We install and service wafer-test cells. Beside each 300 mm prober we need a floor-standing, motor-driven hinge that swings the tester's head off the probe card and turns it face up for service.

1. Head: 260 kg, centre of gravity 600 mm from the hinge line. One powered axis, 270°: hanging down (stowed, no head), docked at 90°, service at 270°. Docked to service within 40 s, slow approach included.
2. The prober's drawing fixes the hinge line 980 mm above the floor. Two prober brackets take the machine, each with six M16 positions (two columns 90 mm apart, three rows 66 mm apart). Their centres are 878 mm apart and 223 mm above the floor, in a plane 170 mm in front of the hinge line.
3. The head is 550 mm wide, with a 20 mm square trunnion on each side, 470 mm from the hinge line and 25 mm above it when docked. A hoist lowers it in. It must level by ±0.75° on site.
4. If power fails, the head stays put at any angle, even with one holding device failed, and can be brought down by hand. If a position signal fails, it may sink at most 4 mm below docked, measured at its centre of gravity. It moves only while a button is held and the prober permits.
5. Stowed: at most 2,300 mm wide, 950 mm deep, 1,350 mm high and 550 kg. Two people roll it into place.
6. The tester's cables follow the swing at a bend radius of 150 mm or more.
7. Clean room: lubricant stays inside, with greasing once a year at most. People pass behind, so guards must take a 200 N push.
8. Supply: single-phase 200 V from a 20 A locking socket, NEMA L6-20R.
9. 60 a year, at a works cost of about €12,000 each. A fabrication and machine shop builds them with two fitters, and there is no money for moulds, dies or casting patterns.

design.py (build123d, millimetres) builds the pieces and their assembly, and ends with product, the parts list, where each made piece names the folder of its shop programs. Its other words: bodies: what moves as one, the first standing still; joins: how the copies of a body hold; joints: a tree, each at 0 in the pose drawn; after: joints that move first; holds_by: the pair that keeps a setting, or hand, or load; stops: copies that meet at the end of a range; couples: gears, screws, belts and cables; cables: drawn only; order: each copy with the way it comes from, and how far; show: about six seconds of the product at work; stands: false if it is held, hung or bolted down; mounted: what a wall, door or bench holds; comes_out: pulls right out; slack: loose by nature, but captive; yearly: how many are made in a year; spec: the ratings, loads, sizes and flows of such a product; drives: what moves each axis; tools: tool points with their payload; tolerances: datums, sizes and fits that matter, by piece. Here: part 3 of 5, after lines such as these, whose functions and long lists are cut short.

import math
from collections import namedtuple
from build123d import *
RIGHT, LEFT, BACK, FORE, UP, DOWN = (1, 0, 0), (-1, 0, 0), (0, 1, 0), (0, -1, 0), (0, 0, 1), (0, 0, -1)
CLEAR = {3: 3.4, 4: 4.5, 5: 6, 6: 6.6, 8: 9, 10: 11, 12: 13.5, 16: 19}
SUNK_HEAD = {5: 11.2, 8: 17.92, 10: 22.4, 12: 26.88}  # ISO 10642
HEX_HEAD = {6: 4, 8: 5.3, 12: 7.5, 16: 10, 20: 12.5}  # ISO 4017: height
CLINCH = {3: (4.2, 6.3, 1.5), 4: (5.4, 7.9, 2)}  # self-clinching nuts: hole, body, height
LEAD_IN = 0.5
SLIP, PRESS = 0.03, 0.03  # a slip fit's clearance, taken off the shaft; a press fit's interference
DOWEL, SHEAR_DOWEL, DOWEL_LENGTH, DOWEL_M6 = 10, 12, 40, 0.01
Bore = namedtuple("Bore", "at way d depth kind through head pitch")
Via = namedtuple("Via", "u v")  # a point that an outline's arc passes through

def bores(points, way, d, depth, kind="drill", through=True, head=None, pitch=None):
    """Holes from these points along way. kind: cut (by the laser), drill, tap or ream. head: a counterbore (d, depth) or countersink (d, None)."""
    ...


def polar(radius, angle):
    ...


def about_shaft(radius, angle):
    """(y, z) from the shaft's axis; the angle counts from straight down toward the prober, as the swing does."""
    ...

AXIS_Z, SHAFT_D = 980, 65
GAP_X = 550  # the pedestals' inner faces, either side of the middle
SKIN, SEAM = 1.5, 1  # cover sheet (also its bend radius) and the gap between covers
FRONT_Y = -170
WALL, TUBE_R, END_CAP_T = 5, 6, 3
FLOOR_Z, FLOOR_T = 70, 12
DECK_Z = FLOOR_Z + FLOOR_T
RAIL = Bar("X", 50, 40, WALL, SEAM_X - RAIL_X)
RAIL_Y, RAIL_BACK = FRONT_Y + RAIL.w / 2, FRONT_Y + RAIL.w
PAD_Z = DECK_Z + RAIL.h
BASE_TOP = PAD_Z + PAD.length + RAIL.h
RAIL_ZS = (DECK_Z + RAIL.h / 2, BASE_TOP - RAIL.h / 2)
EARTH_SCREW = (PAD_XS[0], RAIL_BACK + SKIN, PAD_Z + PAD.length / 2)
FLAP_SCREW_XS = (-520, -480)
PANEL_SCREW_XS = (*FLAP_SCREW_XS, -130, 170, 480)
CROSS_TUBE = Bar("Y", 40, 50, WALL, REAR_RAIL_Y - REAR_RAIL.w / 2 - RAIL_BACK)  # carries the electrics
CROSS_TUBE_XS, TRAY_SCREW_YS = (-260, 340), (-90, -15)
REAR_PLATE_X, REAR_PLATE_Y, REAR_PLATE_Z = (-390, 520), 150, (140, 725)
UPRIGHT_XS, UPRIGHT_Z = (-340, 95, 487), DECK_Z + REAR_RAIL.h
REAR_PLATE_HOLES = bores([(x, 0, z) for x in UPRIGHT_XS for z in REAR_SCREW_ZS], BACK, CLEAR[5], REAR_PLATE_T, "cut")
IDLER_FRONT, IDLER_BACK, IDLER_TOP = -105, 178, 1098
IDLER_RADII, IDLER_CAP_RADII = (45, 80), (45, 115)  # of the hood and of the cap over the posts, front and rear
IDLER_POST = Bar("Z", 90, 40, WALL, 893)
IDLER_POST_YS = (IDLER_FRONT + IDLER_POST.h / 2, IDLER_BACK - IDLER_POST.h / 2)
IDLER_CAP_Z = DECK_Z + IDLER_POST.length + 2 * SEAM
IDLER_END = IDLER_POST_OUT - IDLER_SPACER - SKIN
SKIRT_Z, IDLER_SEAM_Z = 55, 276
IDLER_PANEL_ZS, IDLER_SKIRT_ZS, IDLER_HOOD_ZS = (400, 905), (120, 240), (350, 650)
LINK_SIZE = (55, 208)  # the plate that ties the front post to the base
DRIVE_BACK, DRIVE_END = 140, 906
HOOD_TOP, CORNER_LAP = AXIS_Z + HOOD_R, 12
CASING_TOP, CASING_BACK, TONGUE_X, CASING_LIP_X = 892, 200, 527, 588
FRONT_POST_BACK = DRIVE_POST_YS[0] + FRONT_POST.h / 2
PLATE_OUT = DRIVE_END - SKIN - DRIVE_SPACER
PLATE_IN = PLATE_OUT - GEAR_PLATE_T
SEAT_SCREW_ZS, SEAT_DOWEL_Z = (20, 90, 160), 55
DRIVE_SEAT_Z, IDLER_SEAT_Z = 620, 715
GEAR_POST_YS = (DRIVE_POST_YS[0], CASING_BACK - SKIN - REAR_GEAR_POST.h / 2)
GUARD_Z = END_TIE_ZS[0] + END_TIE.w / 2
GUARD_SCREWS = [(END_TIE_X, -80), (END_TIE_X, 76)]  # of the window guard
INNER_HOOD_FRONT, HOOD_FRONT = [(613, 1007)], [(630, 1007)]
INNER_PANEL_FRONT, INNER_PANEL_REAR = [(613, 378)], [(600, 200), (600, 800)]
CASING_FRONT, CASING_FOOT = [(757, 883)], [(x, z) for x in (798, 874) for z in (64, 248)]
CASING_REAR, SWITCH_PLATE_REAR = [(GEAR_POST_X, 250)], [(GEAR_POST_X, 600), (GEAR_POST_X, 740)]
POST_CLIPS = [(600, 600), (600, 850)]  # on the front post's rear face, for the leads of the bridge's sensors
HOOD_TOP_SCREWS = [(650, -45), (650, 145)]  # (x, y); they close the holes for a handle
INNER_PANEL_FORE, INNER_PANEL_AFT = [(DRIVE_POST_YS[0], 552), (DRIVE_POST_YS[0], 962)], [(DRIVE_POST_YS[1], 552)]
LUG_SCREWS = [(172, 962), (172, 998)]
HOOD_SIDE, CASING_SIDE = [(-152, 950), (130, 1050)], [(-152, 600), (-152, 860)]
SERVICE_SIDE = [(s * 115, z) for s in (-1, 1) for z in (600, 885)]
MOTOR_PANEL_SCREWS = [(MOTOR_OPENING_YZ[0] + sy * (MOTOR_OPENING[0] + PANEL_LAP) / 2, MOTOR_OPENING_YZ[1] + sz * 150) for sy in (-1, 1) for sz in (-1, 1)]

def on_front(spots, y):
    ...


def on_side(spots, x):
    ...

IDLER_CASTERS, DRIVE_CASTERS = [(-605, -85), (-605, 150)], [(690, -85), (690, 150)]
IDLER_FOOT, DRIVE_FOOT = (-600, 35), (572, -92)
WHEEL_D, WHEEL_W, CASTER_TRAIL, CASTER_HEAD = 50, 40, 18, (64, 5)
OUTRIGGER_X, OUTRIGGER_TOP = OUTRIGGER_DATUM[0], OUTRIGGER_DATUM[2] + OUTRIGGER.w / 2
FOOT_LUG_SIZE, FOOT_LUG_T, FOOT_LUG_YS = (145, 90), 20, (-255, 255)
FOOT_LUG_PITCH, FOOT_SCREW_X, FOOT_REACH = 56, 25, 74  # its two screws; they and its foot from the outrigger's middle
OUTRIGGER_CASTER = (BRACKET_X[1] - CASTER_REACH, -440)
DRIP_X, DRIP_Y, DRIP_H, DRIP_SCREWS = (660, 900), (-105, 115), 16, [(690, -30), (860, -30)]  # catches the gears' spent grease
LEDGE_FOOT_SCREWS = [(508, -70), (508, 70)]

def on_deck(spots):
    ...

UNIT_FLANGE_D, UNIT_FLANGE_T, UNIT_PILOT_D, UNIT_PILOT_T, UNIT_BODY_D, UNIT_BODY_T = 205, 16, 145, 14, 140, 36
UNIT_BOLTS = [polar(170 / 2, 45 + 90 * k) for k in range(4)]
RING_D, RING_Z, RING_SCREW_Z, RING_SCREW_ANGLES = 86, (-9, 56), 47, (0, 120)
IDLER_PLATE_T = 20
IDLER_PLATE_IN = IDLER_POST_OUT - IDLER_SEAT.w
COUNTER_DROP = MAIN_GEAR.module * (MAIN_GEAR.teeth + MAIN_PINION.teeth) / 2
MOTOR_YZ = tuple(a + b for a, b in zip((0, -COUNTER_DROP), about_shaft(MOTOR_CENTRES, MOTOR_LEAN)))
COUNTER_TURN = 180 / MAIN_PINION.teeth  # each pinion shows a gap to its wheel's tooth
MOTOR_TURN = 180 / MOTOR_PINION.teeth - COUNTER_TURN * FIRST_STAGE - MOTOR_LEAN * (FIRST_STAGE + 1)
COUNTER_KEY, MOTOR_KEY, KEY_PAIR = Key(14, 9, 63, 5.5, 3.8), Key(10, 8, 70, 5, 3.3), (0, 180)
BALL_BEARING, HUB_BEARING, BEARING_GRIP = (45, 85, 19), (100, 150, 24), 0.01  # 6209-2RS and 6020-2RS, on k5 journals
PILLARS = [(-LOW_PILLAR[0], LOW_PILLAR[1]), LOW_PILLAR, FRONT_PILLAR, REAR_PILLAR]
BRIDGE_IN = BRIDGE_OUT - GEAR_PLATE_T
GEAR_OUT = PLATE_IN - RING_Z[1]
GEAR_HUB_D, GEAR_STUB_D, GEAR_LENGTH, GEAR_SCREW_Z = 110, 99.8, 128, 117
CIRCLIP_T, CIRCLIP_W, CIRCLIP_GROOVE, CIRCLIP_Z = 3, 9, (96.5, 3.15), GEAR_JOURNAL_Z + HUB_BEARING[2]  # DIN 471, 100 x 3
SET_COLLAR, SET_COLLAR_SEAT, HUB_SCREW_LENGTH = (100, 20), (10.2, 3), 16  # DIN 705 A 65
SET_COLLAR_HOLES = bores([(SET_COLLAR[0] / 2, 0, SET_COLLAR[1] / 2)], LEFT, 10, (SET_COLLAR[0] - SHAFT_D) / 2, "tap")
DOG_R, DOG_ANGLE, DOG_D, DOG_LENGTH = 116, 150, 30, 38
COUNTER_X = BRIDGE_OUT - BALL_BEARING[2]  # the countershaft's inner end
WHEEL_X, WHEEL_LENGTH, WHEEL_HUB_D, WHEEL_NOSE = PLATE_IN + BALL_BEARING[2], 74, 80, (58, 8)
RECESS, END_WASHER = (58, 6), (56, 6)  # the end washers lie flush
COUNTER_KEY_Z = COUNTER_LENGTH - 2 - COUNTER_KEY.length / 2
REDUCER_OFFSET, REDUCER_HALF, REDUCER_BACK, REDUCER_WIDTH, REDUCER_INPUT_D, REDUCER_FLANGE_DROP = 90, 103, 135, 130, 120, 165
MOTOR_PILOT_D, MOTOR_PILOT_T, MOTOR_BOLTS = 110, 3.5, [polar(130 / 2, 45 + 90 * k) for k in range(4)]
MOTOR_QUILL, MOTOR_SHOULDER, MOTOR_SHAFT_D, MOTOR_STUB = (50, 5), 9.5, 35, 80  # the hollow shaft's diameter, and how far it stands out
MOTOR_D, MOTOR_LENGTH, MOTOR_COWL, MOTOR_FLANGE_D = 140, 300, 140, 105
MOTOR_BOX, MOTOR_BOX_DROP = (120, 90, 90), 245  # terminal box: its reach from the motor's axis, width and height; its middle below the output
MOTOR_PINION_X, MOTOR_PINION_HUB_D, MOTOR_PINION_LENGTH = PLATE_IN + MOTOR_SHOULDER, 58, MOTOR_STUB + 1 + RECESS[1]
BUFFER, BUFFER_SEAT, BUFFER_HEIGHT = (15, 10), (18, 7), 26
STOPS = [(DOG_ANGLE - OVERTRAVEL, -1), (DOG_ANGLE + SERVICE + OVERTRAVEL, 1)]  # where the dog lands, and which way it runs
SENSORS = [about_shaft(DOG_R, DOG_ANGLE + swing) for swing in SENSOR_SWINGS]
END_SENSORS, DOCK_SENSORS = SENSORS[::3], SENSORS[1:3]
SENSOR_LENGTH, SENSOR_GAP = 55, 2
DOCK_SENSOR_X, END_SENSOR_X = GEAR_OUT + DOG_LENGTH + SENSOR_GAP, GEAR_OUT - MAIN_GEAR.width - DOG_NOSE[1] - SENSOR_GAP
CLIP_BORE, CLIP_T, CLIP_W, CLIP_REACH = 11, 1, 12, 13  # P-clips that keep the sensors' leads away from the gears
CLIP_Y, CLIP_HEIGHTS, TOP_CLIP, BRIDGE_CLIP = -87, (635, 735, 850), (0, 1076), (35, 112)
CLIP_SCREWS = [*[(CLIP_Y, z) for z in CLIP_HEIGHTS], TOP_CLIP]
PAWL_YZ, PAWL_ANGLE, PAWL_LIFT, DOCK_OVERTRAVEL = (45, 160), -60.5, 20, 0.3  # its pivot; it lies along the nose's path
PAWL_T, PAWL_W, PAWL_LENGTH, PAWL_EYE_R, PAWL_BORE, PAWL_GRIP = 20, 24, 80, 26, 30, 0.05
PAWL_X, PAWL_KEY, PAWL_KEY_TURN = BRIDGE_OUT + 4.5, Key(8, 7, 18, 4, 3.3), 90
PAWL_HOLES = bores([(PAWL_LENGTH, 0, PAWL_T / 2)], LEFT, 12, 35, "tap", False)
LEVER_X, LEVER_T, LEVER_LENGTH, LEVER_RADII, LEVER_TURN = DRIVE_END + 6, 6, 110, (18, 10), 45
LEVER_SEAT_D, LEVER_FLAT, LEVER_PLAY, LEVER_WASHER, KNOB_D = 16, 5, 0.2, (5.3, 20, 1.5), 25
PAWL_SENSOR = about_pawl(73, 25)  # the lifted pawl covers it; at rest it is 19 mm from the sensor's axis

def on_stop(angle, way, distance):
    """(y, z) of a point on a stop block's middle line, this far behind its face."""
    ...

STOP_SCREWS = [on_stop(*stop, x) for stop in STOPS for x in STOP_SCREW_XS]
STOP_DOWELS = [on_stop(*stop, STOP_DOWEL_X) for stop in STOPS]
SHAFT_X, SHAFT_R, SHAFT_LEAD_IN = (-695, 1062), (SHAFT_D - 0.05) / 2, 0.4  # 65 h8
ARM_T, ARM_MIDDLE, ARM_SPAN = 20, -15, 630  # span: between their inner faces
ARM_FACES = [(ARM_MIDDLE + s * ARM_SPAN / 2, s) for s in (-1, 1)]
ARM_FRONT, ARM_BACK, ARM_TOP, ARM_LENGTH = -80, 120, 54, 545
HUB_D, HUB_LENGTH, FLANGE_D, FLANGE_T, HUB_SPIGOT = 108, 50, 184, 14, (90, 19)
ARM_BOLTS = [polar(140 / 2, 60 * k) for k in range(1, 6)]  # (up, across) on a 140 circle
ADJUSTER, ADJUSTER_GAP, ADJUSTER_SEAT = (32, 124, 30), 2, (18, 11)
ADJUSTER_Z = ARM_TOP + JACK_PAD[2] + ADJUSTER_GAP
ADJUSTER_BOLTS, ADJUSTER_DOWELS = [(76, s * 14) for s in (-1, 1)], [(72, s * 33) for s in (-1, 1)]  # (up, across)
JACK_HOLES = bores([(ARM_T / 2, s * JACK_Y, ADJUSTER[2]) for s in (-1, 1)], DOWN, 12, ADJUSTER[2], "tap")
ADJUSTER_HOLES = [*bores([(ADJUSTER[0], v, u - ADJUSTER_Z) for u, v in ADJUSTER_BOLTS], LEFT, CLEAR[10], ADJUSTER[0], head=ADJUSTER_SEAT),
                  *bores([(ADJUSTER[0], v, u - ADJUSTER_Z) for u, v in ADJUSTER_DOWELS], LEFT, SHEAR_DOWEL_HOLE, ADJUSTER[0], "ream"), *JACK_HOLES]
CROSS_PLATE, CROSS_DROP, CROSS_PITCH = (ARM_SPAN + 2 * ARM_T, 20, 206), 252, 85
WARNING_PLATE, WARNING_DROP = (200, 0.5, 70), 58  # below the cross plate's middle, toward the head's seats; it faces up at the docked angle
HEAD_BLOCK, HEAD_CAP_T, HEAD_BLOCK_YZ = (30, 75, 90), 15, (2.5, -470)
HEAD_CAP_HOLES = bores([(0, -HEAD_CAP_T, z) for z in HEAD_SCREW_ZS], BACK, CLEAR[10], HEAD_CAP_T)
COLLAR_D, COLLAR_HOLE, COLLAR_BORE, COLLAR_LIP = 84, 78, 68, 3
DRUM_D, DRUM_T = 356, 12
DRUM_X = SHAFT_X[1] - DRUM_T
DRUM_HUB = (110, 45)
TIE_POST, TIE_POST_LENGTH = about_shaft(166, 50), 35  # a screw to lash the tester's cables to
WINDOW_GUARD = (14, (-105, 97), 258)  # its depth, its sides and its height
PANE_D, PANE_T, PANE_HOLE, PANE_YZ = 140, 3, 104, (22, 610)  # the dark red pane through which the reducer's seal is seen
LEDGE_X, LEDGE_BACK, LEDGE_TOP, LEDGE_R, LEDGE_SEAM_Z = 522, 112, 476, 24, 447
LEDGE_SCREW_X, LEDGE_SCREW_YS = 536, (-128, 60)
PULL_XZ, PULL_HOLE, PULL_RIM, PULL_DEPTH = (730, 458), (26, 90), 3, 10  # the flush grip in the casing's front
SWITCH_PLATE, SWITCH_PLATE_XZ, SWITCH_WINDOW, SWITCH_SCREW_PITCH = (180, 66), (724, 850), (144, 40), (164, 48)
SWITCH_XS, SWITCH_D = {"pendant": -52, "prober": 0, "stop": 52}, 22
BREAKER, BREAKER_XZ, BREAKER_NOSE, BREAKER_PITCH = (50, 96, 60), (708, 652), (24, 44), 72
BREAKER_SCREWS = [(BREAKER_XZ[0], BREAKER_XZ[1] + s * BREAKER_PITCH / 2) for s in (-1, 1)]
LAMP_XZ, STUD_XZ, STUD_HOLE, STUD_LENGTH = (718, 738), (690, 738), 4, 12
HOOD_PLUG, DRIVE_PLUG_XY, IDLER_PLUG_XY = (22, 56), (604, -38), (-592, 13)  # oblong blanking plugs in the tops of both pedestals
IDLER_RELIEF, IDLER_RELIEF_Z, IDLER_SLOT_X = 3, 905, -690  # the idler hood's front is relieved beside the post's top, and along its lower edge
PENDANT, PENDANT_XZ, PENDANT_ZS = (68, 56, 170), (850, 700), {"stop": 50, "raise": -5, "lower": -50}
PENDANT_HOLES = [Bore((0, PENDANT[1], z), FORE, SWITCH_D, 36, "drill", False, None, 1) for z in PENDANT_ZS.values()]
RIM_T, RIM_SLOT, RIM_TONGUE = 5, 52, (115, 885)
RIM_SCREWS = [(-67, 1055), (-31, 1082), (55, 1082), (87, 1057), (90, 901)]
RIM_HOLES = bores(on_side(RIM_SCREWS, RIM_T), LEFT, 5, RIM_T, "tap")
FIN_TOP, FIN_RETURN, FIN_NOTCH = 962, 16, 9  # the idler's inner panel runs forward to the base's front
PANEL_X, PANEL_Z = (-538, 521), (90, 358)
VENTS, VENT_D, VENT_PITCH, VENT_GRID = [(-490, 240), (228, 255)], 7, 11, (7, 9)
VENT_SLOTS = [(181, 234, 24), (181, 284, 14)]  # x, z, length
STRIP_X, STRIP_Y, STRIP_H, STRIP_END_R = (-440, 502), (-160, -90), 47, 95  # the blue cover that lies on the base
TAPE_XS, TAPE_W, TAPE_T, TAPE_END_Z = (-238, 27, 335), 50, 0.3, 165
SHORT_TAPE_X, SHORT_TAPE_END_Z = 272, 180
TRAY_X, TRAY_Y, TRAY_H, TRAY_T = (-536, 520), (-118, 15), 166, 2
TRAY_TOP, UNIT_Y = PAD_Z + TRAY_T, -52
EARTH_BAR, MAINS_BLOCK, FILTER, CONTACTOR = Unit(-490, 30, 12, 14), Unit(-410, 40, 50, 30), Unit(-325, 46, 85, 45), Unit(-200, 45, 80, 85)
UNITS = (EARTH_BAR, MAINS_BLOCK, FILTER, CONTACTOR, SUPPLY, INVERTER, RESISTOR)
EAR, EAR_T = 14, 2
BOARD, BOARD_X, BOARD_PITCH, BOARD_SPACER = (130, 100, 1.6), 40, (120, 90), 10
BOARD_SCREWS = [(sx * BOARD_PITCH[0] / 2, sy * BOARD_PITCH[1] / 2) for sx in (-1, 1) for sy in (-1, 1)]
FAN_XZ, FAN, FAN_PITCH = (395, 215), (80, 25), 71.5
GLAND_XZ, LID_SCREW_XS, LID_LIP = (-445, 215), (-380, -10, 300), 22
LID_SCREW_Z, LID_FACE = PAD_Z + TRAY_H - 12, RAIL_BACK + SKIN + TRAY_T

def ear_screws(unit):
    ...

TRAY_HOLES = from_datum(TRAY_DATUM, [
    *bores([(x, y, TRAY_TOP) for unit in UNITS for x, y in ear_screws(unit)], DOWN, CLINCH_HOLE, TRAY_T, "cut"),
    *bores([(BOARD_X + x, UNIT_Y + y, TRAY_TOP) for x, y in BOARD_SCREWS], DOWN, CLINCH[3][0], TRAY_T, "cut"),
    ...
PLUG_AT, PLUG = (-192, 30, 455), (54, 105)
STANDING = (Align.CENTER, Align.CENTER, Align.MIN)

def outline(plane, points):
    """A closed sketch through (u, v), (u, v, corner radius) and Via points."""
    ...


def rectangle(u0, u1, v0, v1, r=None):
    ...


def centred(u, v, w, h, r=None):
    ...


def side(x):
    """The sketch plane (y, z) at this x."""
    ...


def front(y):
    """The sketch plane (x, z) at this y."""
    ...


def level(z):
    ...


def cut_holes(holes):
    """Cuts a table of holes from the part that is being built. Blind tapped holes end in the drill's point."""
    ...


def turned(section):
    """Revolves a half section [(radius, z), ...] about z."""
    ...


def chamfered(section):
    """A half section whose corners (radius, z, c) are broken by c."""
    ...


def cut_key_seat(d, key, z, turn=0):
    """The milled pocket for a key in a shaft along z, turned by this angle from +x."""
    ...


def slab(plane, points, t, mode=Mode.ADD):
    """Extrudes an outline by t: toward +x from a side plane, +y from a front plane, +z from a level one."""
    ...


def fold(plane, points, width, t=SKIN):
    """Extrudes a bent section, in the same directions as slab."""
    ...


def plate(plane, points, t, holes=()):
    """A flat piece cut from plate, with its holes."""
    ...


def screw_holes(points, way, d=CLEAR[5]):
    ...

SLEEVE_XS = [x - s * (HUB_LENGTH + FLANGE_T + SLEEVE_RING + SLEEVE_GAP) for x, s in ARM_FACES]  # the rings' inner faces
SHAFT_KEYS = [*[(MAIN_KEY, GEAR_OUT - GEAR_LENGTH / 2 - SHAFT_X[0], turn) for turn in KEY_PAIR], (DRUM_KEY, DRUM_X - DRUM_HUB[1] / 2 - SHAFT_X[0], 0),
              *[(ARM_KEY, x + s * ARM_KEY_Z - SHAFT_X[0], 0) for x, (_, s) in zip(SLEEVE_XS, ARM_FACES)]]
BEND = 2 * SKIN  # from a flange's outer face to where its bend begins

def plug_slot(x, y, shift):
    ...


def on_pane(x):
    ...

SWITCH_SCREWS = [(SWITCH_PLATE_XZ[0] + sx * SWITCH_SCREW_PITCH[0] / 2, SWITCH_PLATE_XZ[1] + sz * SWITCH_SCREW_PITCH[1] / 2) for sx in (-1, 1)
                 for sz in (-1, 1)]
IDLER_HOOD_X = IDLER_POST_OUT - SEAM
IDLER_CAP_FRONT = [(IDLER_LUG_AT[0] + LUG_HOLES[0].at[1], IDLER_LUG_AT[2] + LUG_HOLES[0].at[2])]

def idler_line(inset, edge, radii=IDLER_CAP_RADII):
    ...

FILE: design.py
def make_idler_hood():
    outer, inner = (idler_line(inset, IDLER_SEAM_Z + SEAM, IDLER_RADII) for inset in (0, SKIN))
    edge, low = IDLER_HOOD_X + GAP_X, IDLER_SEAM_Z + SEAM
    with BuildPart() as piece:
        slab(side(IDLER_END + GAP_X), outer + inner[::-1], IDLER_HOOD_X - IDLER_END)
        slab(front(IDLER_FRONT), rectangle(edge - IDLER_RELIEF, edge, IDLER_RELIEF_Z, IDLER_CAP_Z), SKIN, Mode.SUBTRACT)
        slab(front(IDLER_FRONT), rectangle(IDLER_SLOT_X + GAP_X, edge, low, low + IDLER_RELIEF), SKIN, Mode.SUBTRACT)
    return piece.part


def make_idler_cap():
    with BuildPart() as piece:
        slab(side(IDLER_HOOD_X + GAP_X), idler_line(0, IDLER_CAP_Z) + idler_line(SKIN, IDLER_CAP_Z)[::-1], -GAP_X - IDLER_HOOD_X)
        slab(level(IDLER_TOP - SKIN), plug_slot(*IDLER_PLUG_XY, GAP_X), SKIN, Mode.SUBTRACT)
        cut_holes(screw_holes([(x + GAP_X, IDLER_FRONT, z) for x, z in IDLER_CAP_FRONT], BACK))
    return piece.part


def make_idler_hood_corner():
    """Closes the hood where it stands out behind the cap."""
    r = IDLER_CAP_RADII[1]
    on_cap = lambda inset, angle: tuple(c + v for c, v in zip((IDLER_BACK - r, IDLER_TOP - r), polar(r - inset, angle)))
    return plate(side(0), [on_cap(SKIN, 90), *idler_line(SKIN, IDLER_TOP - r, IDLER_RADII)[2:], on_cap(CORNER_LAP, 0), Via(*on_cap(CORNER_LAP, 45)),
                           on_cap(CORNER_LAP, 90)], SKIN)


def idler_spots(heights):
    return [(y, z) for y in IDLER_POST_YS for z in heights]


def make_idler_hood_end():
    return plate(side(0), idler_line(SKIN, IDLER_SEAM_Z + SEAM, IDLER_RADII), SKIN, screw_holes(on_side(idler_spots(IDLER_HOOD_ZS), 0), RIGHT))


def make_idler_cap_rim():
    """Welded inside the cap; takes the inner panel's screws."""
    aft, low = RIM_TONGUE
    slot = [(aft, IDLER_CAP_Z), (aft, low, 8), (RIM_SLOT, low, 8), (RIM_SLOT, AXIS_Z), Via(0, AXIS_Z + RIM_SLOT), (-RIM_SLOT, AXIS_Z),
            (-RIM_SLOT, IDLER_CAP_Z)]
    return plate(side(0), idler_line(SKIN, IDLER_CAP_Z) + slot, RIM_T, RIM_HOLES)


def make_idler_skirt():
    start, end = IDLER_END + GAP_X, IDLER_HOOD_X + GAP_X
    with BuildPart() as piece:
        fold(level(SKIRT_Z), [(end, IDLER_BACK), (start, IDLER_BACK), (start, IDLER_FRONT), (end, IDLER_FRONT)], IDLER_SEAM_Z - SKIRT_Z)
        cut_holes(screw_holes(on_side(idler_spots(IDLER_SKIRT_ZS), start), RIGHT))
    return piece.part


def make_idler_panel():
    fore, low, step, foot = FRONT_Y + BEND, BASE_TOP + SEAM, DECK_Z + LINK_SIZE[1] + 2, UPRIGHT_Z + 2
    heel, toe = RAIL_BACK + SEAM, IDLER_FRONT + IDLER_POST.h + 5
    with BuildPart() as piece:
        slab(side(-SKIN), [(fore, low), (fore, FIN_TOP), *idler_line(SKIN + 0.5, IDLER_CAP_Z - 2)[:3], (IDLER_BACK - SKIN - 0.5, foot),
                           (toe, foot), (toe, step), (heel, step), (heel, low)], SKIN)
        fold(level(low), [(-FIN_RETURN, FRONT_Y), (0, FRONT_Y), (0, fore + 5)], FIN_TOP - low)
        slab(front(FRONT_Y), rectangle(-FIN_RETURN, FIN_NOTCH - FIN_RETURN, low, low + FIN_NOTCH), SKIN, Mode.SUBTRACT)
        cut_holes(screw_holes([(0, 0, AXIS_Z)], LEFT, COLLAR_HOLE) + screw_holes(on_side(RIM_SCREWS + idler_spots(IDLER_PANEL_ZS), 0), LEFT))
    return piece.part


def vent_holes():
    columns, rows = VENT_GRID
    rise = VENT_PITCH * math.cos(math.radians(30))
    return [(x + (c - (columns - 1) / 2 + r % 2 / 2) * VENT_PITCH, z + (r - (rows - 1) / 2) * rise) for x, z in VENTS for r in range(rows)
            for c in range(columns - r % 2)]


def make_base_panel():
    """x and z as on the machine, y from the rails' rear faces."""
    with BuildPart() as piece:
        with BuildSketch(front(SKIN)):
            with Locations((sum(PANEL_X) / 2, sum(PANEL_Z) / 2)):
                RectangleRounded(PANEL_X[1] - PANEL_X[0], PANEL_Z[1] - PANEL_Z[0], 2)
            with Locations(*[(x, PANEL_Z[0]) for x in CROSS_TUBE_XS]):  # clear of the cross tubes' welds
                Rectangle(CROSS_TUBE.h + 14, 2 * (PAD_Z + 6 - PANEL_Z[0]), mode=Mode.SUBTRACT)
            with Locations(*vent_holes()):
                Circle(VENT_D / 2, mode=Mode.SUBTRACT)
            for x, z, length in VENT_SLOTS:
                with Locations((x, z)):
                    SlotOverall(length, 4, rotation=90, mode=Mode.SUBTRACT)
            with Locations(*[(x, z) for x in PANEL_SCREW_XS for z in RAIL_ZS]):
                Circle(CLEAR[5] / 2, mode=Mode.SUBTRACT)
            with Locations(EARTH_SCREW[::2]):
                Circle(CLEAR[4] / 2, mode=Mode.SUBTRACT)
        extrude(amount=SKIN)
    return piece.part


def make_blue_cover():
    """A channel with one end turned down and the other rolled down; from its square end's lower front corner."""
    length, width, r = STRIP_X[1] - STRIP_X[0], STRIP_Y[1] - STRIP_Y[0], STRIP_END_R
    sweep = math.degrees(math.acos((r - STRIP_H + SKIN) / (r - SKIN)))
    crest = length - r * math.sin(math.radians(sweep))
    on_end = lambda radius, angle: (crest + polar(radius, 90 - angle)[0], STRIP_H - r + polar(radius, 90 - angle)[1])
    shoulder, toe = math.degrees(math.acos(1 - BEND / r)), math.degrees(math.acos(1 - STRIP_H / r))
    with BuildPart() as piece:
        fold(side(BEND), [(width, 0), (width, STRIP_H), (0, STRIP_H), (0, 0)], crest - BEND)
        for y in (0, width - SKIN):
            slab(front(y), [(crest, 0), on_end(r, toe), Via(*on_end(r, 40)), on_end(r, shoulder), (crest, STRIP_H - BEND)], SKIN)
        fold(front(BEND + SEAM), [(BEND + 5, STRIP_H), (0, STRIP_H), (0, 0)], width - 2 * (BEND + SEAM))
        slab(front(BEND + SEAM), [on_end(r, 0), Via(*on_end(r, sweep / 2)), on_end(r, sweep), on_end(r - SKIN, sweep),
                                  Via(*on_end(r - SKIN, sweep / 2)), on_end(r - SKIN, 0)],
             width - 2 * (BEND + SEAM))
    return piece.part


# ================================================================ electrics
def make_electrics_tray():
    (left, right), (fore, aft), t = TRAY_X, TRAY_Y, TRAY_T
    with BuildPart() as piece:
        fold(front(fore), [(left, TRAY_H), (left, 0), (right, 0), (right, TRAY_H)], aft - 2 * t - fore, t)
        fold(side(left + 3 * t), [(aft - 2 * t - 5, 0), (aft, 0), (aft, TRAY_H - t)], right - left - 6 * t, t)
        for k in range(-3, 4):  # the fan's grille
            slab(front(aft - t), centred(FAN_XZ[0] + 10 * k, FAN_XZ[1] - PAD_Z, 6, 2 * round(math.sqrt(38**2 - (10 * k) ** 2)) - 2, 3), t,
                 Mode.SUBTRACT)
        cut_holes(TRAY_HOLES)
    return piece.part


def make_tray_lid():
    """Its front flange is screwed to the upper rail with the base panel, so that it is stiff and nothing falls past it."""
    (left, right), aft, top = TRAY_X, TRAY_Y[1] + TRAY_T, PAD_Z + TRAY_H
    with BuildPart() as piece:
        fold(side(left), [(aft, -LID_LIP), (aft, TRAY_T), (LID_FACE, TRAY_T), (LID_FACE, PANEL_Z[1] - top)], right - left, TRAY_T)
        cut_holes(bores([(x, aft, LID_SCREW_Z - top) for x in LID_SCREW_XS], FORE, CLEAR[4], TRAY_T, "cut"))
        cut_holes(bores([(x, LID_FACE, RAIL_ZS[1] - top) for x in PANEL_SCREW_XS], FORE, CLEAR[6], TRAY_T, "cut"))
    return piece.part


def make_relay_board():
    return plate(level(0), centred(0, 0, *BOARD[:2], 2), BOARD[2], bores([(x, y, 0) for x, y in BOARD_SCREWS], UP, 3.2, BOARD[2]))


# ================================================================ bought parts
CAP_HEAD = {3: (5.5, 2.5), 4: (7, 3), 5: (8.5, 4), 6: (10, 5), 8: (13, 6), 10: (16, 8), 12: (18, 10)}  # ISO 4762: head, key
SUNK_KEY = {5: 3, 8: 5, 10: 6, 12: 8}
BUTTON_HEAD = {4: (7.6, 2.2, 2.5), 5: (9.5, 2.75, 3)}  # ISO 7380: head, height, key
HEXAGON = {4: 7, 6: 10, 8: 13, 12: 18, 16: 24, 20: 30}  # across the flats
WASHER = {10: (10.5, 20, 2), 12: (13, 24, 2.5)}  # ISO 7089: bore, outside, thickness


def shank(d, length):
    return [(0, -length), (d / 2 - 0.5, -length), (d / 2, 0.5 - length), (d / 2, 0)]


def hexagon(flats, z, height, mode=Mode.ADD):
    slab(level(z), [polar(flats / math.sqrt(3), 60 * k) for k in range(6)], height, mode)


def make_cap_screw(d, length):
    head, key = CAP_HEAD[d]
    with BuildPart() as piece:
        turned(chamfered([*shank(d, length), (head / 2, 0), (head / 2, d, d / 10), (0, d)]))
        hexagon(key, 0.45 * d, d, Mode.SUBTRACT)
    return piece.part


def make_button_screw(d, length):
    head, height, key = BUTTON_HEAD[d]
    with BuildPart() as piece:
        turned([*shank(d, length), (head / 2, 0), (head / 2, 0.15 * height), Via(0.37 * head, 0.68 * height), (0.2 * head, height), (0, height)])
        hexagon(key, 0.4 * height, height, Mode.SUBTRACT)
    return piece.part


def make_sunk_screw(d, length):
    head = SUNK_HEAD[d] / 2
    with BuildPart() as piece:
        turned([*shank(d, length)[:3], (d / 2, d / 2 - head), (head, 0), (0, 0)])
        hexagon(SUNK_KEY[d], -0.44 * d, d, Mode.SUBTRACT)
    return piece.part


def make_hex_bolt(d, length):
    with BuildPart() as piece:
        turned([*shank(d, length), (0, 0)])
        hexagon(HEXAGON[d], 0, HEX_HEAD[d])
    return piece.part


def make_set_screw(length):
    with BuildPart() as piece:
        turned([*shank(10, length), (0, 0)])
        hexagon(5, -4, 5, Mode.SUBTRACT)
    return piece.part


def make_nut(d, flats, height):
    with BuildPart() as piece:
        hexagon(flats, 0, height)
        Cylinder(d / 2, height, align=STANDING, mode=Mode.SUBTRACT)
    return piece.part


def make_round(section):
    with BuildPart() as piece:
        turned(section)
    return piece.part


def make_washer(d):
    bore, outside, t = WASHER[d]
    return make_round(rectangle(bore / 2, outside / 2, 0, t))


def make_dowel(d):
    """ISO 8735, with its pulling thread at z = 0."""
    r = (d + DOWEL_M6) / 2
    return make_round(chamfered([(0, d), (3, d), (3, 0), (r, 0, 0.5), (r, DOWEL_LENGTH, 1.2), (0, DOWEL_LENGTH)]))


def make_clinch_nut(d):
    hole, body, height = CLINCH[d]
    return make_round([(d / 2, -0.9), (hole / 2, -0.9), (hole / 2, 0), (body / 2, 0), (body / 2, height), (d / 2, height)])


def make_earth_stud():
    """A self-clinching stud, its head flush with the sheet's far face at z = 0."""
    return make_round([(0, 0), (STUD_HOLE / 2, 0), (STUD_HOLE / 2, STUD_LENGTH, LEAD_IN), (0, STUD_LENGTH)])


def make_circlip():
    """As it sits in its groove, widest opposite its two eyes."""
    r, narrow, gap = CIRCLIP_GROOVE[0] / 2, 4, 16
    with BuildPart() as piece:
        with BuildSketch():
            with Locations((-(CIRCLIP_W - narrow) / 2, 0)):
                Circle(r + (CIRCLIP_W + narrow) / 2)
            with PolarLocations(r + CIRCLIP_W / 2, 2, -gap, 4 * gap):
                Circle(CIRCLIP_W / 2 + 0.5)
                Circle(3.5 / 2, mode=Mode.SUBTRACT)
            Circle(r, mode=Mode.SUBTRACT)
            Polygon((0, 0), polar(2 * r, 4 - gap), polar(2 * r, gap - 4), align=None, mode=Mode.SUBTRACT)
        extrude(amount=CIRCLIP_T)
    return piece.part


def make_set_collar():
    bore, r, width = SHAFT_D / 2, SET_COLLAR[0] / 2, SET_COLLAR[1]
    with BuildPart() as piece:
        turned(chamfered([(bore, 0, LEAD_IN), (r, 0, 1), (r, width, 1), (bore, width, LEAD_IN)]))
        cut_holes(SET_COLLAR_HOLES)
    return piece.part


def make_knob():
    r, foot = KNOB_D / 2, 7.5
    centre = math.sqrt(r**2 - foot**2)
    return make_round([*shank(6, LEVER_T), (foot, 0), Via(r, centre), (0, centre + r)])


def make_warning_plate():
    length, t, height = WARNING_PLATE
    return plate(front(-t), centred(0, 0, length, height, 3), t)


def make_cable_clip():
    """From its screw; the leads run along x."""
    r = CLIP_BORE / 2 + CLIP_T
    with BuildPart() as piece:
        with BuildSketch(side(-CLIP_W / 2)):
            with Locations((-CLIP_W / 2, 0)):
                Rectangle(CLIP_REACH + CLIP_W / 2, 2 * CLIP_T, align=Align.MIN)
            with Locations((CLIP_REACH, r + 0.2)):
                Circle(r)
                Circle(CLIP_BORE / 2, mode=Mode.SUBTRACT)
        extrude(amount=CLIP_W)
        cut_holes(bores([(0, 0, 0)], UP, 5.3, 2 * CLIP_T))
    return piece.part


def make_key(key):
    return plate(side(0), centred(0, 0, key.w, key.length, key.w / 2), key.h)


def make_spacer(d, flats, length, stud):
    """Hexagon spacer, with a stud below and a tapped hole above."""
    with BuildPart() as piece:
        turned([*shank(d, stud), (0, 0)])
        hexagon(flats, 0, length)
        cut_holes([Bore((0, 0, length), DOWN, d, min(12, length - 3), "drill", False, None, None)])
    return piece.part


def make_bearing_housing():
    """UCFC213 with its outer ring and seals; z from the flange's seat toward the shaft collar."""
    bore, body = RING_D / 2 + 0.2, UNIT_BODY_D / 2
    with BuildPart() as piece:
        turned(chamfered([(bore, 0), (60, 0), (60, -UNIT_PILOT_T), (UNIT_PILOT_D / 2 - SLIP, -UNIT_PILOT_T, 1), (UNIT_PILOT_D / 2 - SLIP, 0),
                          (UNIT_FLANGE_D / 2, 0),
                          (UNIT_FLANGE_D / 2, UNIT_FLANGE_T, 2), (body, UNIT_FLANGE_T), (body, UNIT_BODY_T, 4), (60, UNIT_BODY_T),
                          (60, UNIT_BODY_T - 4), (bore, UNIT_BODY_T - 4)]))
        cut_holes(bores([(u, v, 0) for u, v in UNIT_BOLTS], UP, CLEAR[16], UNIT_FLANGE_T))
    return piece.part


RING_HOLES = [h for a in RING_SCREW_ANGLES for h in bores([(*polar(RING_D / 2, a), RING_SCREW_Z)], (*polar(-1, a), 0), 10, (RING_D - SHAFT_D) / 2,
                                                          "tap")]


def make_bearing_ring():
    with BuildPart() as piece:
        turned(chamfered([(SHAFT_D / 2, RING_Z[0], 1), (RING_D / 2, RING_Z[0]), (RING_D / 2, RING_Z[1]), (SHAFT_D / 2, RING_Z[1], 1)]))
        cut_holes(RING_HOLES)
    return piece.part


def ring_radii(bearing):
    """A ball bearing's groove, the inner ring's shoulder and the outer ring's."""
    bore, d, _ = bearing
    return [bore / 2 + share * (d - bore) / 2 for share in (0.2, 0.325, 0.725)]


def make_inner_ring(bearing):
    (bore, _, width), (groove, land, _) = bearing, ring_radii(bearing)
    return make_round(chamfered([(bore / 2, 0, 1), (land, 0), (land, 5), (groove, 7), (groove, width - 7), (land, width - 5), (land, width),
                                 (bore / 2, width, 1)]))


def make_outer_ring(bearing):
    """With its seals and its row of balls."""
    (_, d, width), (groove, land, rim) = bearing, ring_radii(bearing)
    half = [(groove + 0.1, 7.05), (land + 0.1, 5.05), (land + 0.1, 1), (rim, 1), (rim, 0), (d / 2, 0, 1)]
    return make_round(chamfered(half + [(r, width - z, *c) for r, z, *c in half[::-1]]))


REDUCER_X = -REDUCER_WIDTH / 2
MOTOR_HOLES = bores(on_side(MOTOR_BOLTS, 0), LEFT, 10, 18, "tap", False)


def make_gear_motor():
    """From the middle of its mounting face, with the machine's axes."""
    r, flange, top = MOTOR_D / 2, MOTOR_FLANGE_D / 2, -REDUCER_FLANGE_DROP
    cowl, tail, (reach, box_w, box_h) = top - MOTOR_LENGTH + MOTOR_COWL, top - MOTOR_LENGTH, MOTOR_BOX
    motor = Plane((REDUCER_X, REDUCER_OFFSET, 0), x_dir=RIGHT, z_dir=UP)
    with BuildPart() as piece:
        slab(side(-REDUCER_WIDTH), rectangle(-REDUCER_HALF, REDUCER_BACK, -REDUCER_HALF, REDUCER_HALF, 12), REDUCER_WIDTH)
        with Locations(side(0)):
            Cylinder(MOTOR_PILOT_D / 2 - SLIP, MOTOR_PILOT_T, align=STANDING)
        section = [(0, tail), (r, tail, 12), (r, cowl), (r - 12, cowl), (r - 12, top - 24), (flange, top - 18), (flange, top),
                   (REDUCER_INPUT_D / 2, top, 5), (REDUCER_INPUT_D / 2, -REDUCER_HALF), (0, -REDUCER_HALF)]
        revolve(outline(Plane(motor.origin, x_dir=RIGHT, z_dir=FORE), section), Axis(motor.origin, UP))
        with Locations(motor.offset(cowl)), PolarLocations(r - 8, 24):
            Box(14, 3, top - 30 - cowl, align=STANDING)
        slab(level(-MOTOR_BOX_DROP - box_h / 2), rectangle(REDUCER_X + r - 20, REDUCER_X + reach, REDUCER_OFFSET - box_w / 2, REDUCER_OFFSET + box_w / 2, 6), box_h)
        slab(level(tail - 15), [(REDUCER_X + u, REDUCER_OFFSET + v) for u, v in (polar(8, 60 * k) for k in range(6))], 15)  # for the hand crank
        with Locations(Plane((REDUCER_X, REDUCER_OFFSET, cowl - 40), z_dir=RIGHT)):  # the lever that releases one of the brakes
            Cylinder(4, reach, align=STANDING)
        cut_holes(MOTOR_HOLES + bores([(MOTOR_PILOT_T, 0, 0)], LEFT, MOTOR_QUILL[0] + 0.2, REDUCER_WIDTH + 2 * MOTOR_PILOT_T))
    return piece.part


MOTOR_KEY_Z = MOTOR_SHOULDER + MOTOR_STUB / 2
MOTOR_SHAFT_HOLES = bores([(0, 0, MOTOR_SHOULDER + MOTOR_STUB)], DOWN, 10, 22, "tap", False)


def make_motor_shaft():
    """With the reducer's hollow shaft; z from the mounting face."""
    r, end, quill, proud = (MOTOR_SHAFT_D - SLIP) / 2, MOTOR_SHOULDER + MOTOR_STUB, MOTOR_QUILL[0] / 2, MOTOR_QUILL[1]
    with BuildPart() as piece:
        turned(chamfered([(0, -REDUCER_WIDTH - proud), (quill, -REDUCER_WIDTH - proud), (quill, proud), (21, proud), (21, MOTOR_SHOULDER),
                          (r, MOTOR_SHOULDER), (r, end, LEAD_IN), (0, end)]))
        cut_key_seat(MOTOR_SHAFT_D, MOTOR_KEY, MOTOR_KEY_Z)
        cut_holes(MOTOR_SHAFT_HOLES)
    return piece.part


def make_buffer():
    return make_round([*shank(4, 8), (BUFFER[0] / 2, 0), (BUFFER[0] / 2, BUFFER[1], 2), (0, BUFFER[1])])


def make_sensor():
    return make_round(chamfered([(0, 0), (6, 0, LEAD_IN), (6, SENSOR_LENGTH), (4, SENSOR_LENGTH), (4, SENSOR_LENGTH + 3), (0, SENSOR_LENGTH + 3)]))


def make_grommet(bore, hole, outer, lip, grip):
    """Grips sheet from z = 0 to grip."""
    return make_round([(bore / 2, -lip), (outer / 2, -lip, lip / 2), (outer / 2, 0), (hole / 2, 0), (hole / 2, grip), (outer / 2, grip),
                       (outer / 2, grip + lip, lip / 2), (bore / 2, grip + lip)])


def make_flush_pull():
    """z out of the casing's face, x up. A barb on each long wall snaps in behind the sheet."""
    (w, h), barb = (size - 0.2 for size in PULL_HOLE), 0.6
    with BuildPart() as piece:
        slab(level(0), centred(0, 0, h + 2 * PULL_RIM, w + 2 * PULL_RIM, 2), 1)
        slab(level(-PULL_DEPTH), centred(0, 0, h, w, 1), PULL_DEPTH)
        for s in (-1, 1):
            slab(side(-8), [(s * w / 2, -SKIN - 0.05), (s * (w / 2 + barb), -SKIN - 0.05), (s * w / 2, -SKIN - 4)], 16)
        slab(level(1 - PULL_DEPTH), centred(0, 0, h - 2, w - 2, 1), PULL_DEPTH, Mode.SUBTRACT)
    return piece.part


def make_blanking_plug():
    """z out of the sheet's face. A barb on each long wall snaps in behind the sheet."""
    (w, length), barb = (size - 0.2 for size in HOOD_PLUG), 0.6
    with BuildPart() as piece:
        slab(level(0), centred(0, 0, w + 4, length + 4, w / 2 + 2), 1.5)
        chamfer(piece.edges().group_by(Axis.Z)[-1], 1)
        slab(level(-7), centred(0, 0, w, length, w / 2), 7)
        for s in (-1, 1):
            slab(front(-8), [(s * w / 2, -SKIN - 0.05), (s * (w / 2 + barb), -SKIN - 0.05), (s * w / 2, -SKIN - 4)], 16)
        slab(level(-7), centred(0, 0, w - 2, length - 2, w / 2 - 1), 7, Mode.SUBTRACT)
    return piece.part


def make_caster_fork():
    """From the floor under its stem."""
    r, half = WHEEL_D / 2, WHEEL_W / 2 + 1
    with BuildPart() as piece:
        turned([(0, FLOOR_Z - 14), (27, FLOOR_Z - 14), (27, FLOOR_Z - 7), (16, FLOOR_Z - 6), (16, FLOOR_Z), (6, FLOOR_Z), (6, DECK_Z), (0, DECK_Z)])
        slab(level(FLOOR_Z - CASTER_HEAD[1]), centred(0, 0, CASTER_HEAD[0], CASTER_HEAD[0], 4), CASTER_HEAD[1])
        for x in (-half - 3, half):
            slab(side(x), [(-22, FLOOR_Z - 10), (-22, FLOOR_Z - 22), (CASTER_TRAIL - 8, r - 10, 6), (CASTER_TRAIL + 12, r - 10, 6),
                           (22, FLOOR_Z - 10)], 3)
        with Locations(Plane((0, CASTER_TRAIL, r), z_dir=RIGHT)):
            Cylinder(4, 2 * half + 10)
    return piece.part


def make_caster_wheel():
    return make_round([(4.05, -WHEEL_W / 2), (WHEEL_D / 2, -WHEEL_W / 2, 3), (WHEEL_D / 2, WHEEL_W / 2, 3), (4.05, WHEEL_W / 2)])


def make_tape():
    (fore, aft), top, t = STRIP_Y, BASE_TOP + STRIP_H, TAPE_T
    path = [(aft, BASE_TOP + 5), (aft, top, BEND), (fore, top, BEND), (fore, BASE_TOP + 14, 2), (FRONT_Y, BASE_TOP - 1, 8),
            (FRONT_Y, BASE_TOP - RAIL.h + 1, 8),
            (RAIL_BACK, BASE_TOP - RAIL.h - 45, 2), (RAIL_BACK, TAPE_END_Z)]
    with BuildPart() as piece:
        fold(side(-TAPE_W / 2), path[::-1], TAPE_W, t)
    return piece.part


def make_short_tape():
    low = BASE_TOP - RAIL.h
    path = [(RAIL_BACK, SHORT_TAPE_END_Z), (RAIL_BACK, low - 45, 2), (FRONT_Y, low + 1, 8), (FRONT_Y, BASE_TOP, TUBE_R), (STRIP_Y[0] - 1, BASE_TOP)]
    with BuildPart() as piece:
        fold(side(-TAPE_W / 2), path, TAPE_W, TAPE_T)
    return piece.part


def make_unit(unit, steps):
    """A switchgear case on a foot with two ears; steps: (share of its depth, share of its height) from the foot up."""
    with BuildPart() as piece:
        slab(level(0), centred(0, 0, unit.w + 2 * EAR, min(unit.d, 24), 2), EAR_T)
        for depth, height in steps:
            slab(level(0), centred(0, 0, unit.w, unit.d * depth, 1.5), unit.h * height)
        cut_holes(bores([(x - unit.x, 0, EAR_T) for x, _ in ear_screws(unit)], DOWN, CLEAR[4], EAR_T))
    return piece.part


BREAKER_HOLES = bores([(s * BREAKER_PITCH / 2, 0, 0) for s in (-1, 1)], DOWN, 4, 9, "tap", False)


def make_breaker():
    """From the panel's inner face, x up. Its toggle and test button stand out through the panel, and both leads enter its terminal cover from below."""
    (w, h, depth), (nose_w, nose_h) = BREAKER, (size - 0.6 for size in BREAKER_NOSE)
    with BuildPart() as piece:
        slab(level(-depth), centred(0, 0, h, w, 2), depth)
        slab(level(0), centred(0, 0, nose_h, nose_w, 1), 4)
        slab(level(4), centred(7, 0, 7, 12, 2), 14)
        with Locations((-14, 0, 4)):
            Cylinder(3, 2, align=STANDING)
        cut_holes(BREAKER_HOLES)
    return piece.part


def make_fan():
    """Its four holes are plain as sold, and are tapped for M4 before fitting"""
    size, t = FAN
    with BuildPart() as piece:
        slab(level(0), centred(0, 0, size, size, 4), t)
        Cylinder(size / 2 - 2, t, align=STANDING, mode=Mode.SUBTRACT)
        Cylinder(17, t, align=STANDING)
        with Locations((0, 0, 0)), PolarLocations(28, 4, start_angle=45):
            Box(24, 4, 3, align=STANDING)
        with Locations((0, 0, t / 2 + 1)), PolarLocations(26, 7):
            Box(20, 19, 1.2, rotation=(40, 0, 0))
        cut_holes(FAN_HOLES)
    return piece.part


FAN_HOLES = bores([(sx * FAN_PITCH / 2, sy * FAN_PITCH / 2, 0) for sx in (-1, 1) for sy in (-1, 1)], UP, 4, FAN[1], "tap")


def make_panel_fitting(head):
    """A 22 mm panel button or socket; head is its half section above the panel."""
    return make_round([(0, -34), (9, -34), (9, -14), (SWITCH_D / 2, -14), (SWITCH_D / 2, 0), *head])


def make_circular_plug(length):
    """Its coupling ring is screwed onto the socket's barrel; z from the panel."""
    r = SWITCH_D / 2
    return make_round([(0, 6), (r - 2.1, 6), (r - 2.1, 14), (r, 14), (r, 5), (13.5, 5), (13.5, 19), (10, 21), (10, length, 3), (0, length)])


def make_pendant():
    """From the middle of its back, z up. Its buttons are screwed into its face, and its lead leaves below."""
    w, d, h = PENDANT
    with BuildPart() as piece:
        slab(front(0), centred(0, 0, w, h, 10), d)
        with Locations((0, d / 2, -h / 2 - 20)):
            Cone(6, 10, 20, align=STANDING)
        cut_holes(PENDANT_HOLES)
    return piece.part


def make_gland():
    with BuildPart() as piece:
        turned([(5, -8), (8, -8), (8, 0), (7.6, 0), (7.6, 5.5), (10.6, 5.5), (10.6, 19), (7.6, 25), (5, 25)])
        hexagon(19, 0, 3.5)
        Cylinder(5, 25, align=STANDING, mode=Mode.SUBTRACT)
    return piece.part


def make_mains_plug():
    """From the end of its cord grip, hanging down."""
    r, length = PLUG[0] / 2, PLUG[1]
    with BuildPart() as piece:
        turned([(0, 0), (13, 0), (18, -36), (r, -42, 4), (r, 18 - length, 3), (0, 18 - length)])
        with Locations((0, 0, -length)), PolarLocations(12, 3):
            Box(1.6, 9, 18, align=STANDING)
    return piece.part


# ================================================================ places
def at(origin, z=UP, x=None):
    """A place: a piece's origin, where its z points, and where its x does."""
    return Plane(origin, x_dir=x or (RIGHT if abs(z[2]) > 0.9 else UP), z_dir=z).location


def on_shaft(x, way=RIGHT, drop=0, turn=0):
    return at((x, 0, AXIS_Z - drop), way) * Rot(0, 0, turn)


def on_motor(x):
    return Pos(0, *MOTOR_YZ) * on_shaft(x, turn=MOTOR_TURN)


def heads(points, out, lift=0):
    """Places for screws whose heads bear at these points and face out."""
    return [at(p, out) * Pos(0, 0, lift) for p in points]


def into(place, holes, lift=0):
    """Places for screws that go in by a placed piece's holes."""
    return [place * at(h.at, tuple(-v for v in h.way)) * Pos(0, 0, lift) for h in holes]


def off_axis(spots, x):
    return [(x, y, AXIS_Z + z) for y, z in spots]


def flat(groups):
    return [place for places in groups.values() for place in places]


INNER_FEET, OUTER_FEET = [DRIVE_FOOT, IDLER_FOOT], [(OUTRIGGER_X + FOOT_REACH, y) for y in FOOT_LUG_YS]
FOOT_NUTS = [at((x, y, FLOOR_Z), DOWN) for x, y in INNER_FEET] + [Pos(x, y, OUTRIGGER_TOP + FOOT_LUG_T) for x, y in OUTER_FEET]
CASTERS = [*IDLER_CASTERS, *DRIVE_CASTERS, OUTRIGGER_CASTER]
HUBS = [on_shaft(x - s * (HUB_LENGTH + FLANGE_T), (s, 0, 0)) for x, s in ARM_FACES]
SLEEVES = [on_shaft(x, (s, 0, 0)) for x, (_, s) in zip(SLEEVE_XS, ARM_FACES)]
KEY_PLACES = [on_shaft(SHAFT_X[0], turn=turn) * Pos(SHAFT_D / 2 - key.sunk, 0, z) for key, z, turn in SHAFT_KEYS]
COUNTER_KEY_PLACES = [on_shaft(COUNTER_X, RIGHT, COUNTER_DROP, COUNTER_TURN + turn) * Pos(BALL_BEARING[0] / 2 - COUNTER_KEY.sunk, 0, COUNTER_KEY_Z)
                      for turn in KEY_PAIR]

MOTOR_KEY_AT = on_motor(PLATE_IN) * Pos(MOTOR_SHAFT_D / 2 - MOTOR_KEY.sunk, 0, MOTOR_KEY_Z)
ADJUSTERS = [at((x, 0, AXIS_Z + ADJUSTER_Z), UP, (s, 0, 0)) for x, s in ARM_FACES]
HEAD_BLOCKS = [(x - s * HEAD_BLOCK[0] / 2, HEAD_BLOCK_YZ[0], AXIS_Z + HEAD_BLOCK_YZ[1]) for x, s in ARM_FACES]
HEAD_CAPS = [Pos(x, y - HEAD_BLOCK[1] / 2, z) for x, y, z in HEAD_BLOCKS]
JACK_PADS = [Pos(x + s * ARM_T / 2, 0, AXIS_Z + ARM_TOP) for x, s in ARM_FACES]
CROSS_PLATE_AT = Pos(ARM_MIDDLE, ARM_FRONT, AXIS_Z - CROSS_DROP)
UNIT_PLACES = [on_shaft(PLATE_IN, LEFT), on_shaft(IDLER_PLATE_IN, RIGHT)]
RING_PLACES = [UNIT_PLACES[0], UNIT_PLACES[1] * Rot(0, 0, -RING_SCREW_ANGLES[1] / 2)]  # turned so that a key reaches their screws
GEAR_AT, DRUM_HUB_AT = on_shaft(GEAR_OUT, LEFT), on_shaft(DRUM_X - DRUM_HUB[1])
DOG_YZ = about_shaft(DOG_R, DOG_ANGLE)
STOP_PLACES = [at(*off_axis([on_stop(angle, way, 0)], PLATE_IN), LEFT, (0, *about_shaft(1, angle + 90 * way))) for angle, way in STOPS]
BALL_BEARING_PLACES = [on_shaft(x, drop=COUNTER_DROP) for x in (COUNTER_X, PLATE_IN)]
WASHER_PLACES = [on_shaft(WHEEL_X + WHEEL_LENGTH - RECESS[1], drop=COUNTER_DROP),
                 on_motor(MOTOR_PINION_X + MOTOR_PINION_LENGTH - RECESS[1])]
SET_COLLAR_AT = GEAR_AT * Pos(0, 0, GEAR_LENGTH)
PAWL_AT = at(*off_axis([PAWL_YZ], PAWL_X), RIGHT, (0, *polar(1, PAWL_ANGLE)))
PAWL_SHAFT_AT, DOCK_NUT_AT = PAWL_AT * Rot(0, 0, PAWL_KEY_TURN), PAWL_AT * at(PAWL_HOLES[0].at, RIGHT)
PAWL_KEY_AT, LEVER_AT = PAWL_SHAFT_AT * Pos(PAWL_BORE / 2 - PAWL_KEY.sunk, 0, PAWL_T / 2), PAWL_AT * Pos(0, 0, LEVER_X - PAWL_X) * Rot(0, 0, LEVER_TURN)
SENSOR_PLACES = [*[at(*off_axis([spot], END_SENSOR_X), LEFT) if spot in END_SENSORS else at(*off_axis([spot], DOCK_SENSOR_X), RIGHT) for spot in SENSORS],
                 at(*off_axis([PAWL_SENSOR], PAWL_X - SENSOR_GAP), LEFT)]
SENSOR_NUTS = {"bridge": heads(off_axis([*END_SENSORS, PAWL_SENSOR], BRIDGE_IN), LEFT), "outside": heads(off_axis(DOCK_SENSORS, PLATE_OUT), RIGHT),
               "inside": heads(off_axis(DOCK_SENSORS, PLATE_IN), LEFT)}
SWITCH_Y, PLUG_LENGTH, PANE_X = CASING_BACK + SKIN, 55, GAP_X + WINDOW_GUARD[0] - PANE_T
SWITCH_PLACES = {name: at((SWITCH_PLATE_XZ[0] + x, SWITCH_Y, SWITCH_PLATE_XZ[1]), BACK) for name, x in SWITCH_XS.items()}
LAMP_AT, STUD_AT = at(*on_front([LAMP_XZ], SWITCH_Y), BACK), at(*on_front([STUD_XZ], SWITCH_Y), FORE)
PENDANT_PLACES = {name: at((PENDANT_XZ[0], CASING_BACK + PENDANT[1], PENDANT_XZ[1] + z), BACK) for name, z in PENDANT_ZS.items()}
BOARD_Z = TRAY_TOP + BOARD_SPACER
BOARD_POINTS = [(BOARD_X + x, UNIT_Y + y, TRAY_TOP) for x, y in BOARD_SCREWS]
GLAND_AT = at(*on_front([GLAND_XZ], TRAY_Y[1]), BACK)
ARM_BOLT_PLACES = {name: [hub * at((u, v, HUB_LENGTH), DOWN) for u, v in ARM_BOLTS] for name, hub in zip(("left", "right"), HUBS)}
CLIP_PLACES = {"plate clips": [at((PLATE_OUT, y, z), RIGHT, FORE if (y, z) == TOP_CLIP else UP) for y, z in CLIP_SCREWS],
               "bridge clip": [at(*off_axis([BRIDGE_CLIP], BRIDGE_IN), LEFT, FORE)], "post clips": heads(on_front(POST_CLIPS, FRONT_POST_BACK), BACK)}
JACK_PLACES = [place * Pos(*h.at) for place in ADJUSTERS for h in JACK_HOLES]
TIE_POST_AT = at(*off_axis([TIE_POST], DRUM_X + DRUM_T), RIGHT)
JACK_LENGTH, WASHER_T, LOCK_WASHER = 40, WASHER[10][2], (4.3, 8, 0.5)
EARTH_PLACES = [*[Pos(x, y, TRAY_TOP + EAR_T) for x, y in ear_screws(EARTH_BAR)], at(EARTH_SCREW, BACK), STUD_AT * Pos(0, 0, SKIN)]


def seat_points(x, ys, z0, heights):
    return [(x, y, z0 + z) for y in ys for z in heights]


# Each kind of screw, by where it is used
COVER_SCREWS = {
    "base panel": heads([(x, RAIL_BACK + SKIN, RAIL_ZS[0]) for x in PANEL_SCREW_XS], BACK),
    "lid": heads([(x, LID_FACE, RAIL_ZS[1]) for x in PANEL_SCREW_XS if x not in FLAP_SCREW_XS], BACK),
    "flap": heads([(x, LID_FACE + SKIN, RAIL_ZS[1]) for x in FLAP_SCREW_XS], BACK),
    "drip tray": heads(on_deck(DRIP_SCREWS), UP, SKIN),
    "tray": heads([(x, y, TRAY_TOP) for x in CROSS_TUBE_XS for y in TRAY_SCREW_YS], UP),
    "ledge": heads(on_deck(LEDGE_FOOT_SCREWS), UP, SKIN),
    "inner side": heads(on_side(INNER_PANEL_FORE + INNER_PANEL_AFT + LUG_SCREWS[:1], GAP_X), LEFT),
    "inner hood": heads(on_side(LUG_SCREWS[1:], GAP_X), LEFT),
    "drive front": heads(on_front(INNER_PANEL_FRONT + CASING_FRONT + CASING_FOOT + INNER_HOOD_FRONT + HOOD_FRONT, FRONT_Y), FORE),
    "casing return": heads(on_front(INNER_PANEL_REAR, DRIVE_BACK + SKIN), BACK),
    "drive rear": heads(on_front(CASING_REAR, CASING_BACK), BACK),
    "window guard": heads([(x, y, GUARD_Z) for x, y in GUARD_SCREWS], UP, SKIN),
    "idler cap": heads(on_front(IDLER_CAP_FRONT, IDLER_FRONT), FORE),
    "drive end": heads(on_side(HOOD_SIDE + CASING_SIDE, DRIVE_END), RIGHT),
    "service panel": heads(on_side(SERVICE_SIDE, DRIVE_END), RIGHT),
    **{name: [place * Pos(0, 0, 2 * CLIP_T) for place in places] for name, places in CLIP_PLACES.items()},
    "switch plate": heads(on_front(SWITCH_PLATE_REAR, SWITCH_Y), BACK),
    "lever": [LEVER_AT * Pos(0, 0, LEVER_T + LEVER_WASHER[2])],
    "idler panel": heads(on_side(idler_spots(IDLER_PANEL_ZS) + RIM_SCREWS, -GAP_X), RIGHT),
    "idler end": heads(on_side(idler_spots(IDLER_SKIRT_ZS + IDLER_HOOD_ZS), IDLER_END), LEFT),
    "rear plate": into(Pos(0, REAR_PLATE_Y + 1, 0), REAR_PLATE_HOLES)}
SMALL_SCREWS = {
    "switch plate": heads(on_front(SWITCH_SCREWS, SWITCH_Y), BACK),
    "breaker": heads(on_front(BREAKER_SCREWS, SWITCH_Y), BACK),
    "ledge": heads([(LEDGE_SCREW_X, y, LEDGE_TOP) for y in LEDGE_SCREW_YS], UP, 0),
    "units": heads([(x, y, TRAY_TOP + EAR_T + LOCK_WASHER[2] * (unit is EARTH_BAR)) for unit in UNITS for x, y in ear_screws(unit)], UP),
    "earth": heads([EARTH_SCREW], BACK, LOCK_WASHER[2]),
    "lid": heads([(x, TRAY_Y[1] + TRAY_T, LID_SCREW_Z) for x in LID_SCREW_XS], BACK),
    "motor panel": heads(on_side(MOTOR_PANEL_SCREWS, DRIVE_END + SKIN), RIGHT),
    "pane": heads(on_pane(PANE_X), LEFT),
    "hood": heads([(x, y, HOOD_TOP) for x, y in HOOD_TOP_SCREWS], UP)}
CLINCH_NUTS = {
    "switch plate": heads(on_front(SWITCH_SCREWS, CASING_BACK - SKIN), FORE),
    "ledge": heads([(LEDGE_SCREW_X, y, LEDGE_TOP - 2 * SKIN) for y in LEDGE_SCREW_YS], DOWN),
    "units": heads([(x, y, PAD_Z) for unit in UNITS for x, y in ear_screws(unit)], DOWN),
    "lid": heads([(x, TRAY_Y[1] - TRAY_T, LID_SCREW_Z) for x in LID_SCREW_XS], FORE),
    "motor panel": heads(on_side(MOTOR_PANEL_SCREWS, DRIVE_END - SKIN), LEFT),
    "pane": heads(on_pane(PANE_X + PANE_T + SKIN), RIGHT),
    "hood": heads([(x, y, HOOD_TOP - SKIN) for x, y in HOOD_TOP_SCREWS], DOWN)}
GEAR_PLATE_BOLTS = seat_points(PLATE_OUT, GEAR_POST_YS, DRIVE_SEAT_Z, SEAT_SCREW_ZS)
M12_SCREWS = {
    "gear plate": heads(GEAR_PLATE_BOLTS, RIGHT, WASHER[12][2]),
    "idler plate": heads(seat_points(IDLER_PLATE_IN - IDLER_PLATE_T, IDLER_POST_YS, IDLER_SEAT_Z, SEAT_SCREW_ZS), LEFT),
    "stops": heads(off_axis(STOP_SCREWS, PLATE_OUT), RIGHT),
    "pillars": heads(off_axis(PILLARS, PLATE_OUT), RIGHT)}
M10_SCREWS = {
    **{name: into(place, ADJUSTER_HOLES[:2], -ADJUSTER_SEAT[1]) for name, place in zip(("left", "right"), ADJUSTERS)},
    "caps": [spot for place in HEAD_CAPS for spot in into(place, HEAD_CAP_HOLES, WASHER_T)]}
SHEAR_DOWELS = {
    **{name: [hub * Pos(u, v, HUB_LENGTH) for u, v in ADJUSTER_DOWELS] for name, hub in zip(("left", "right"), HUBS)},
    "stops": heads(off_axis(STOP_DOWELS, PLATE_OUT), LEFT)}
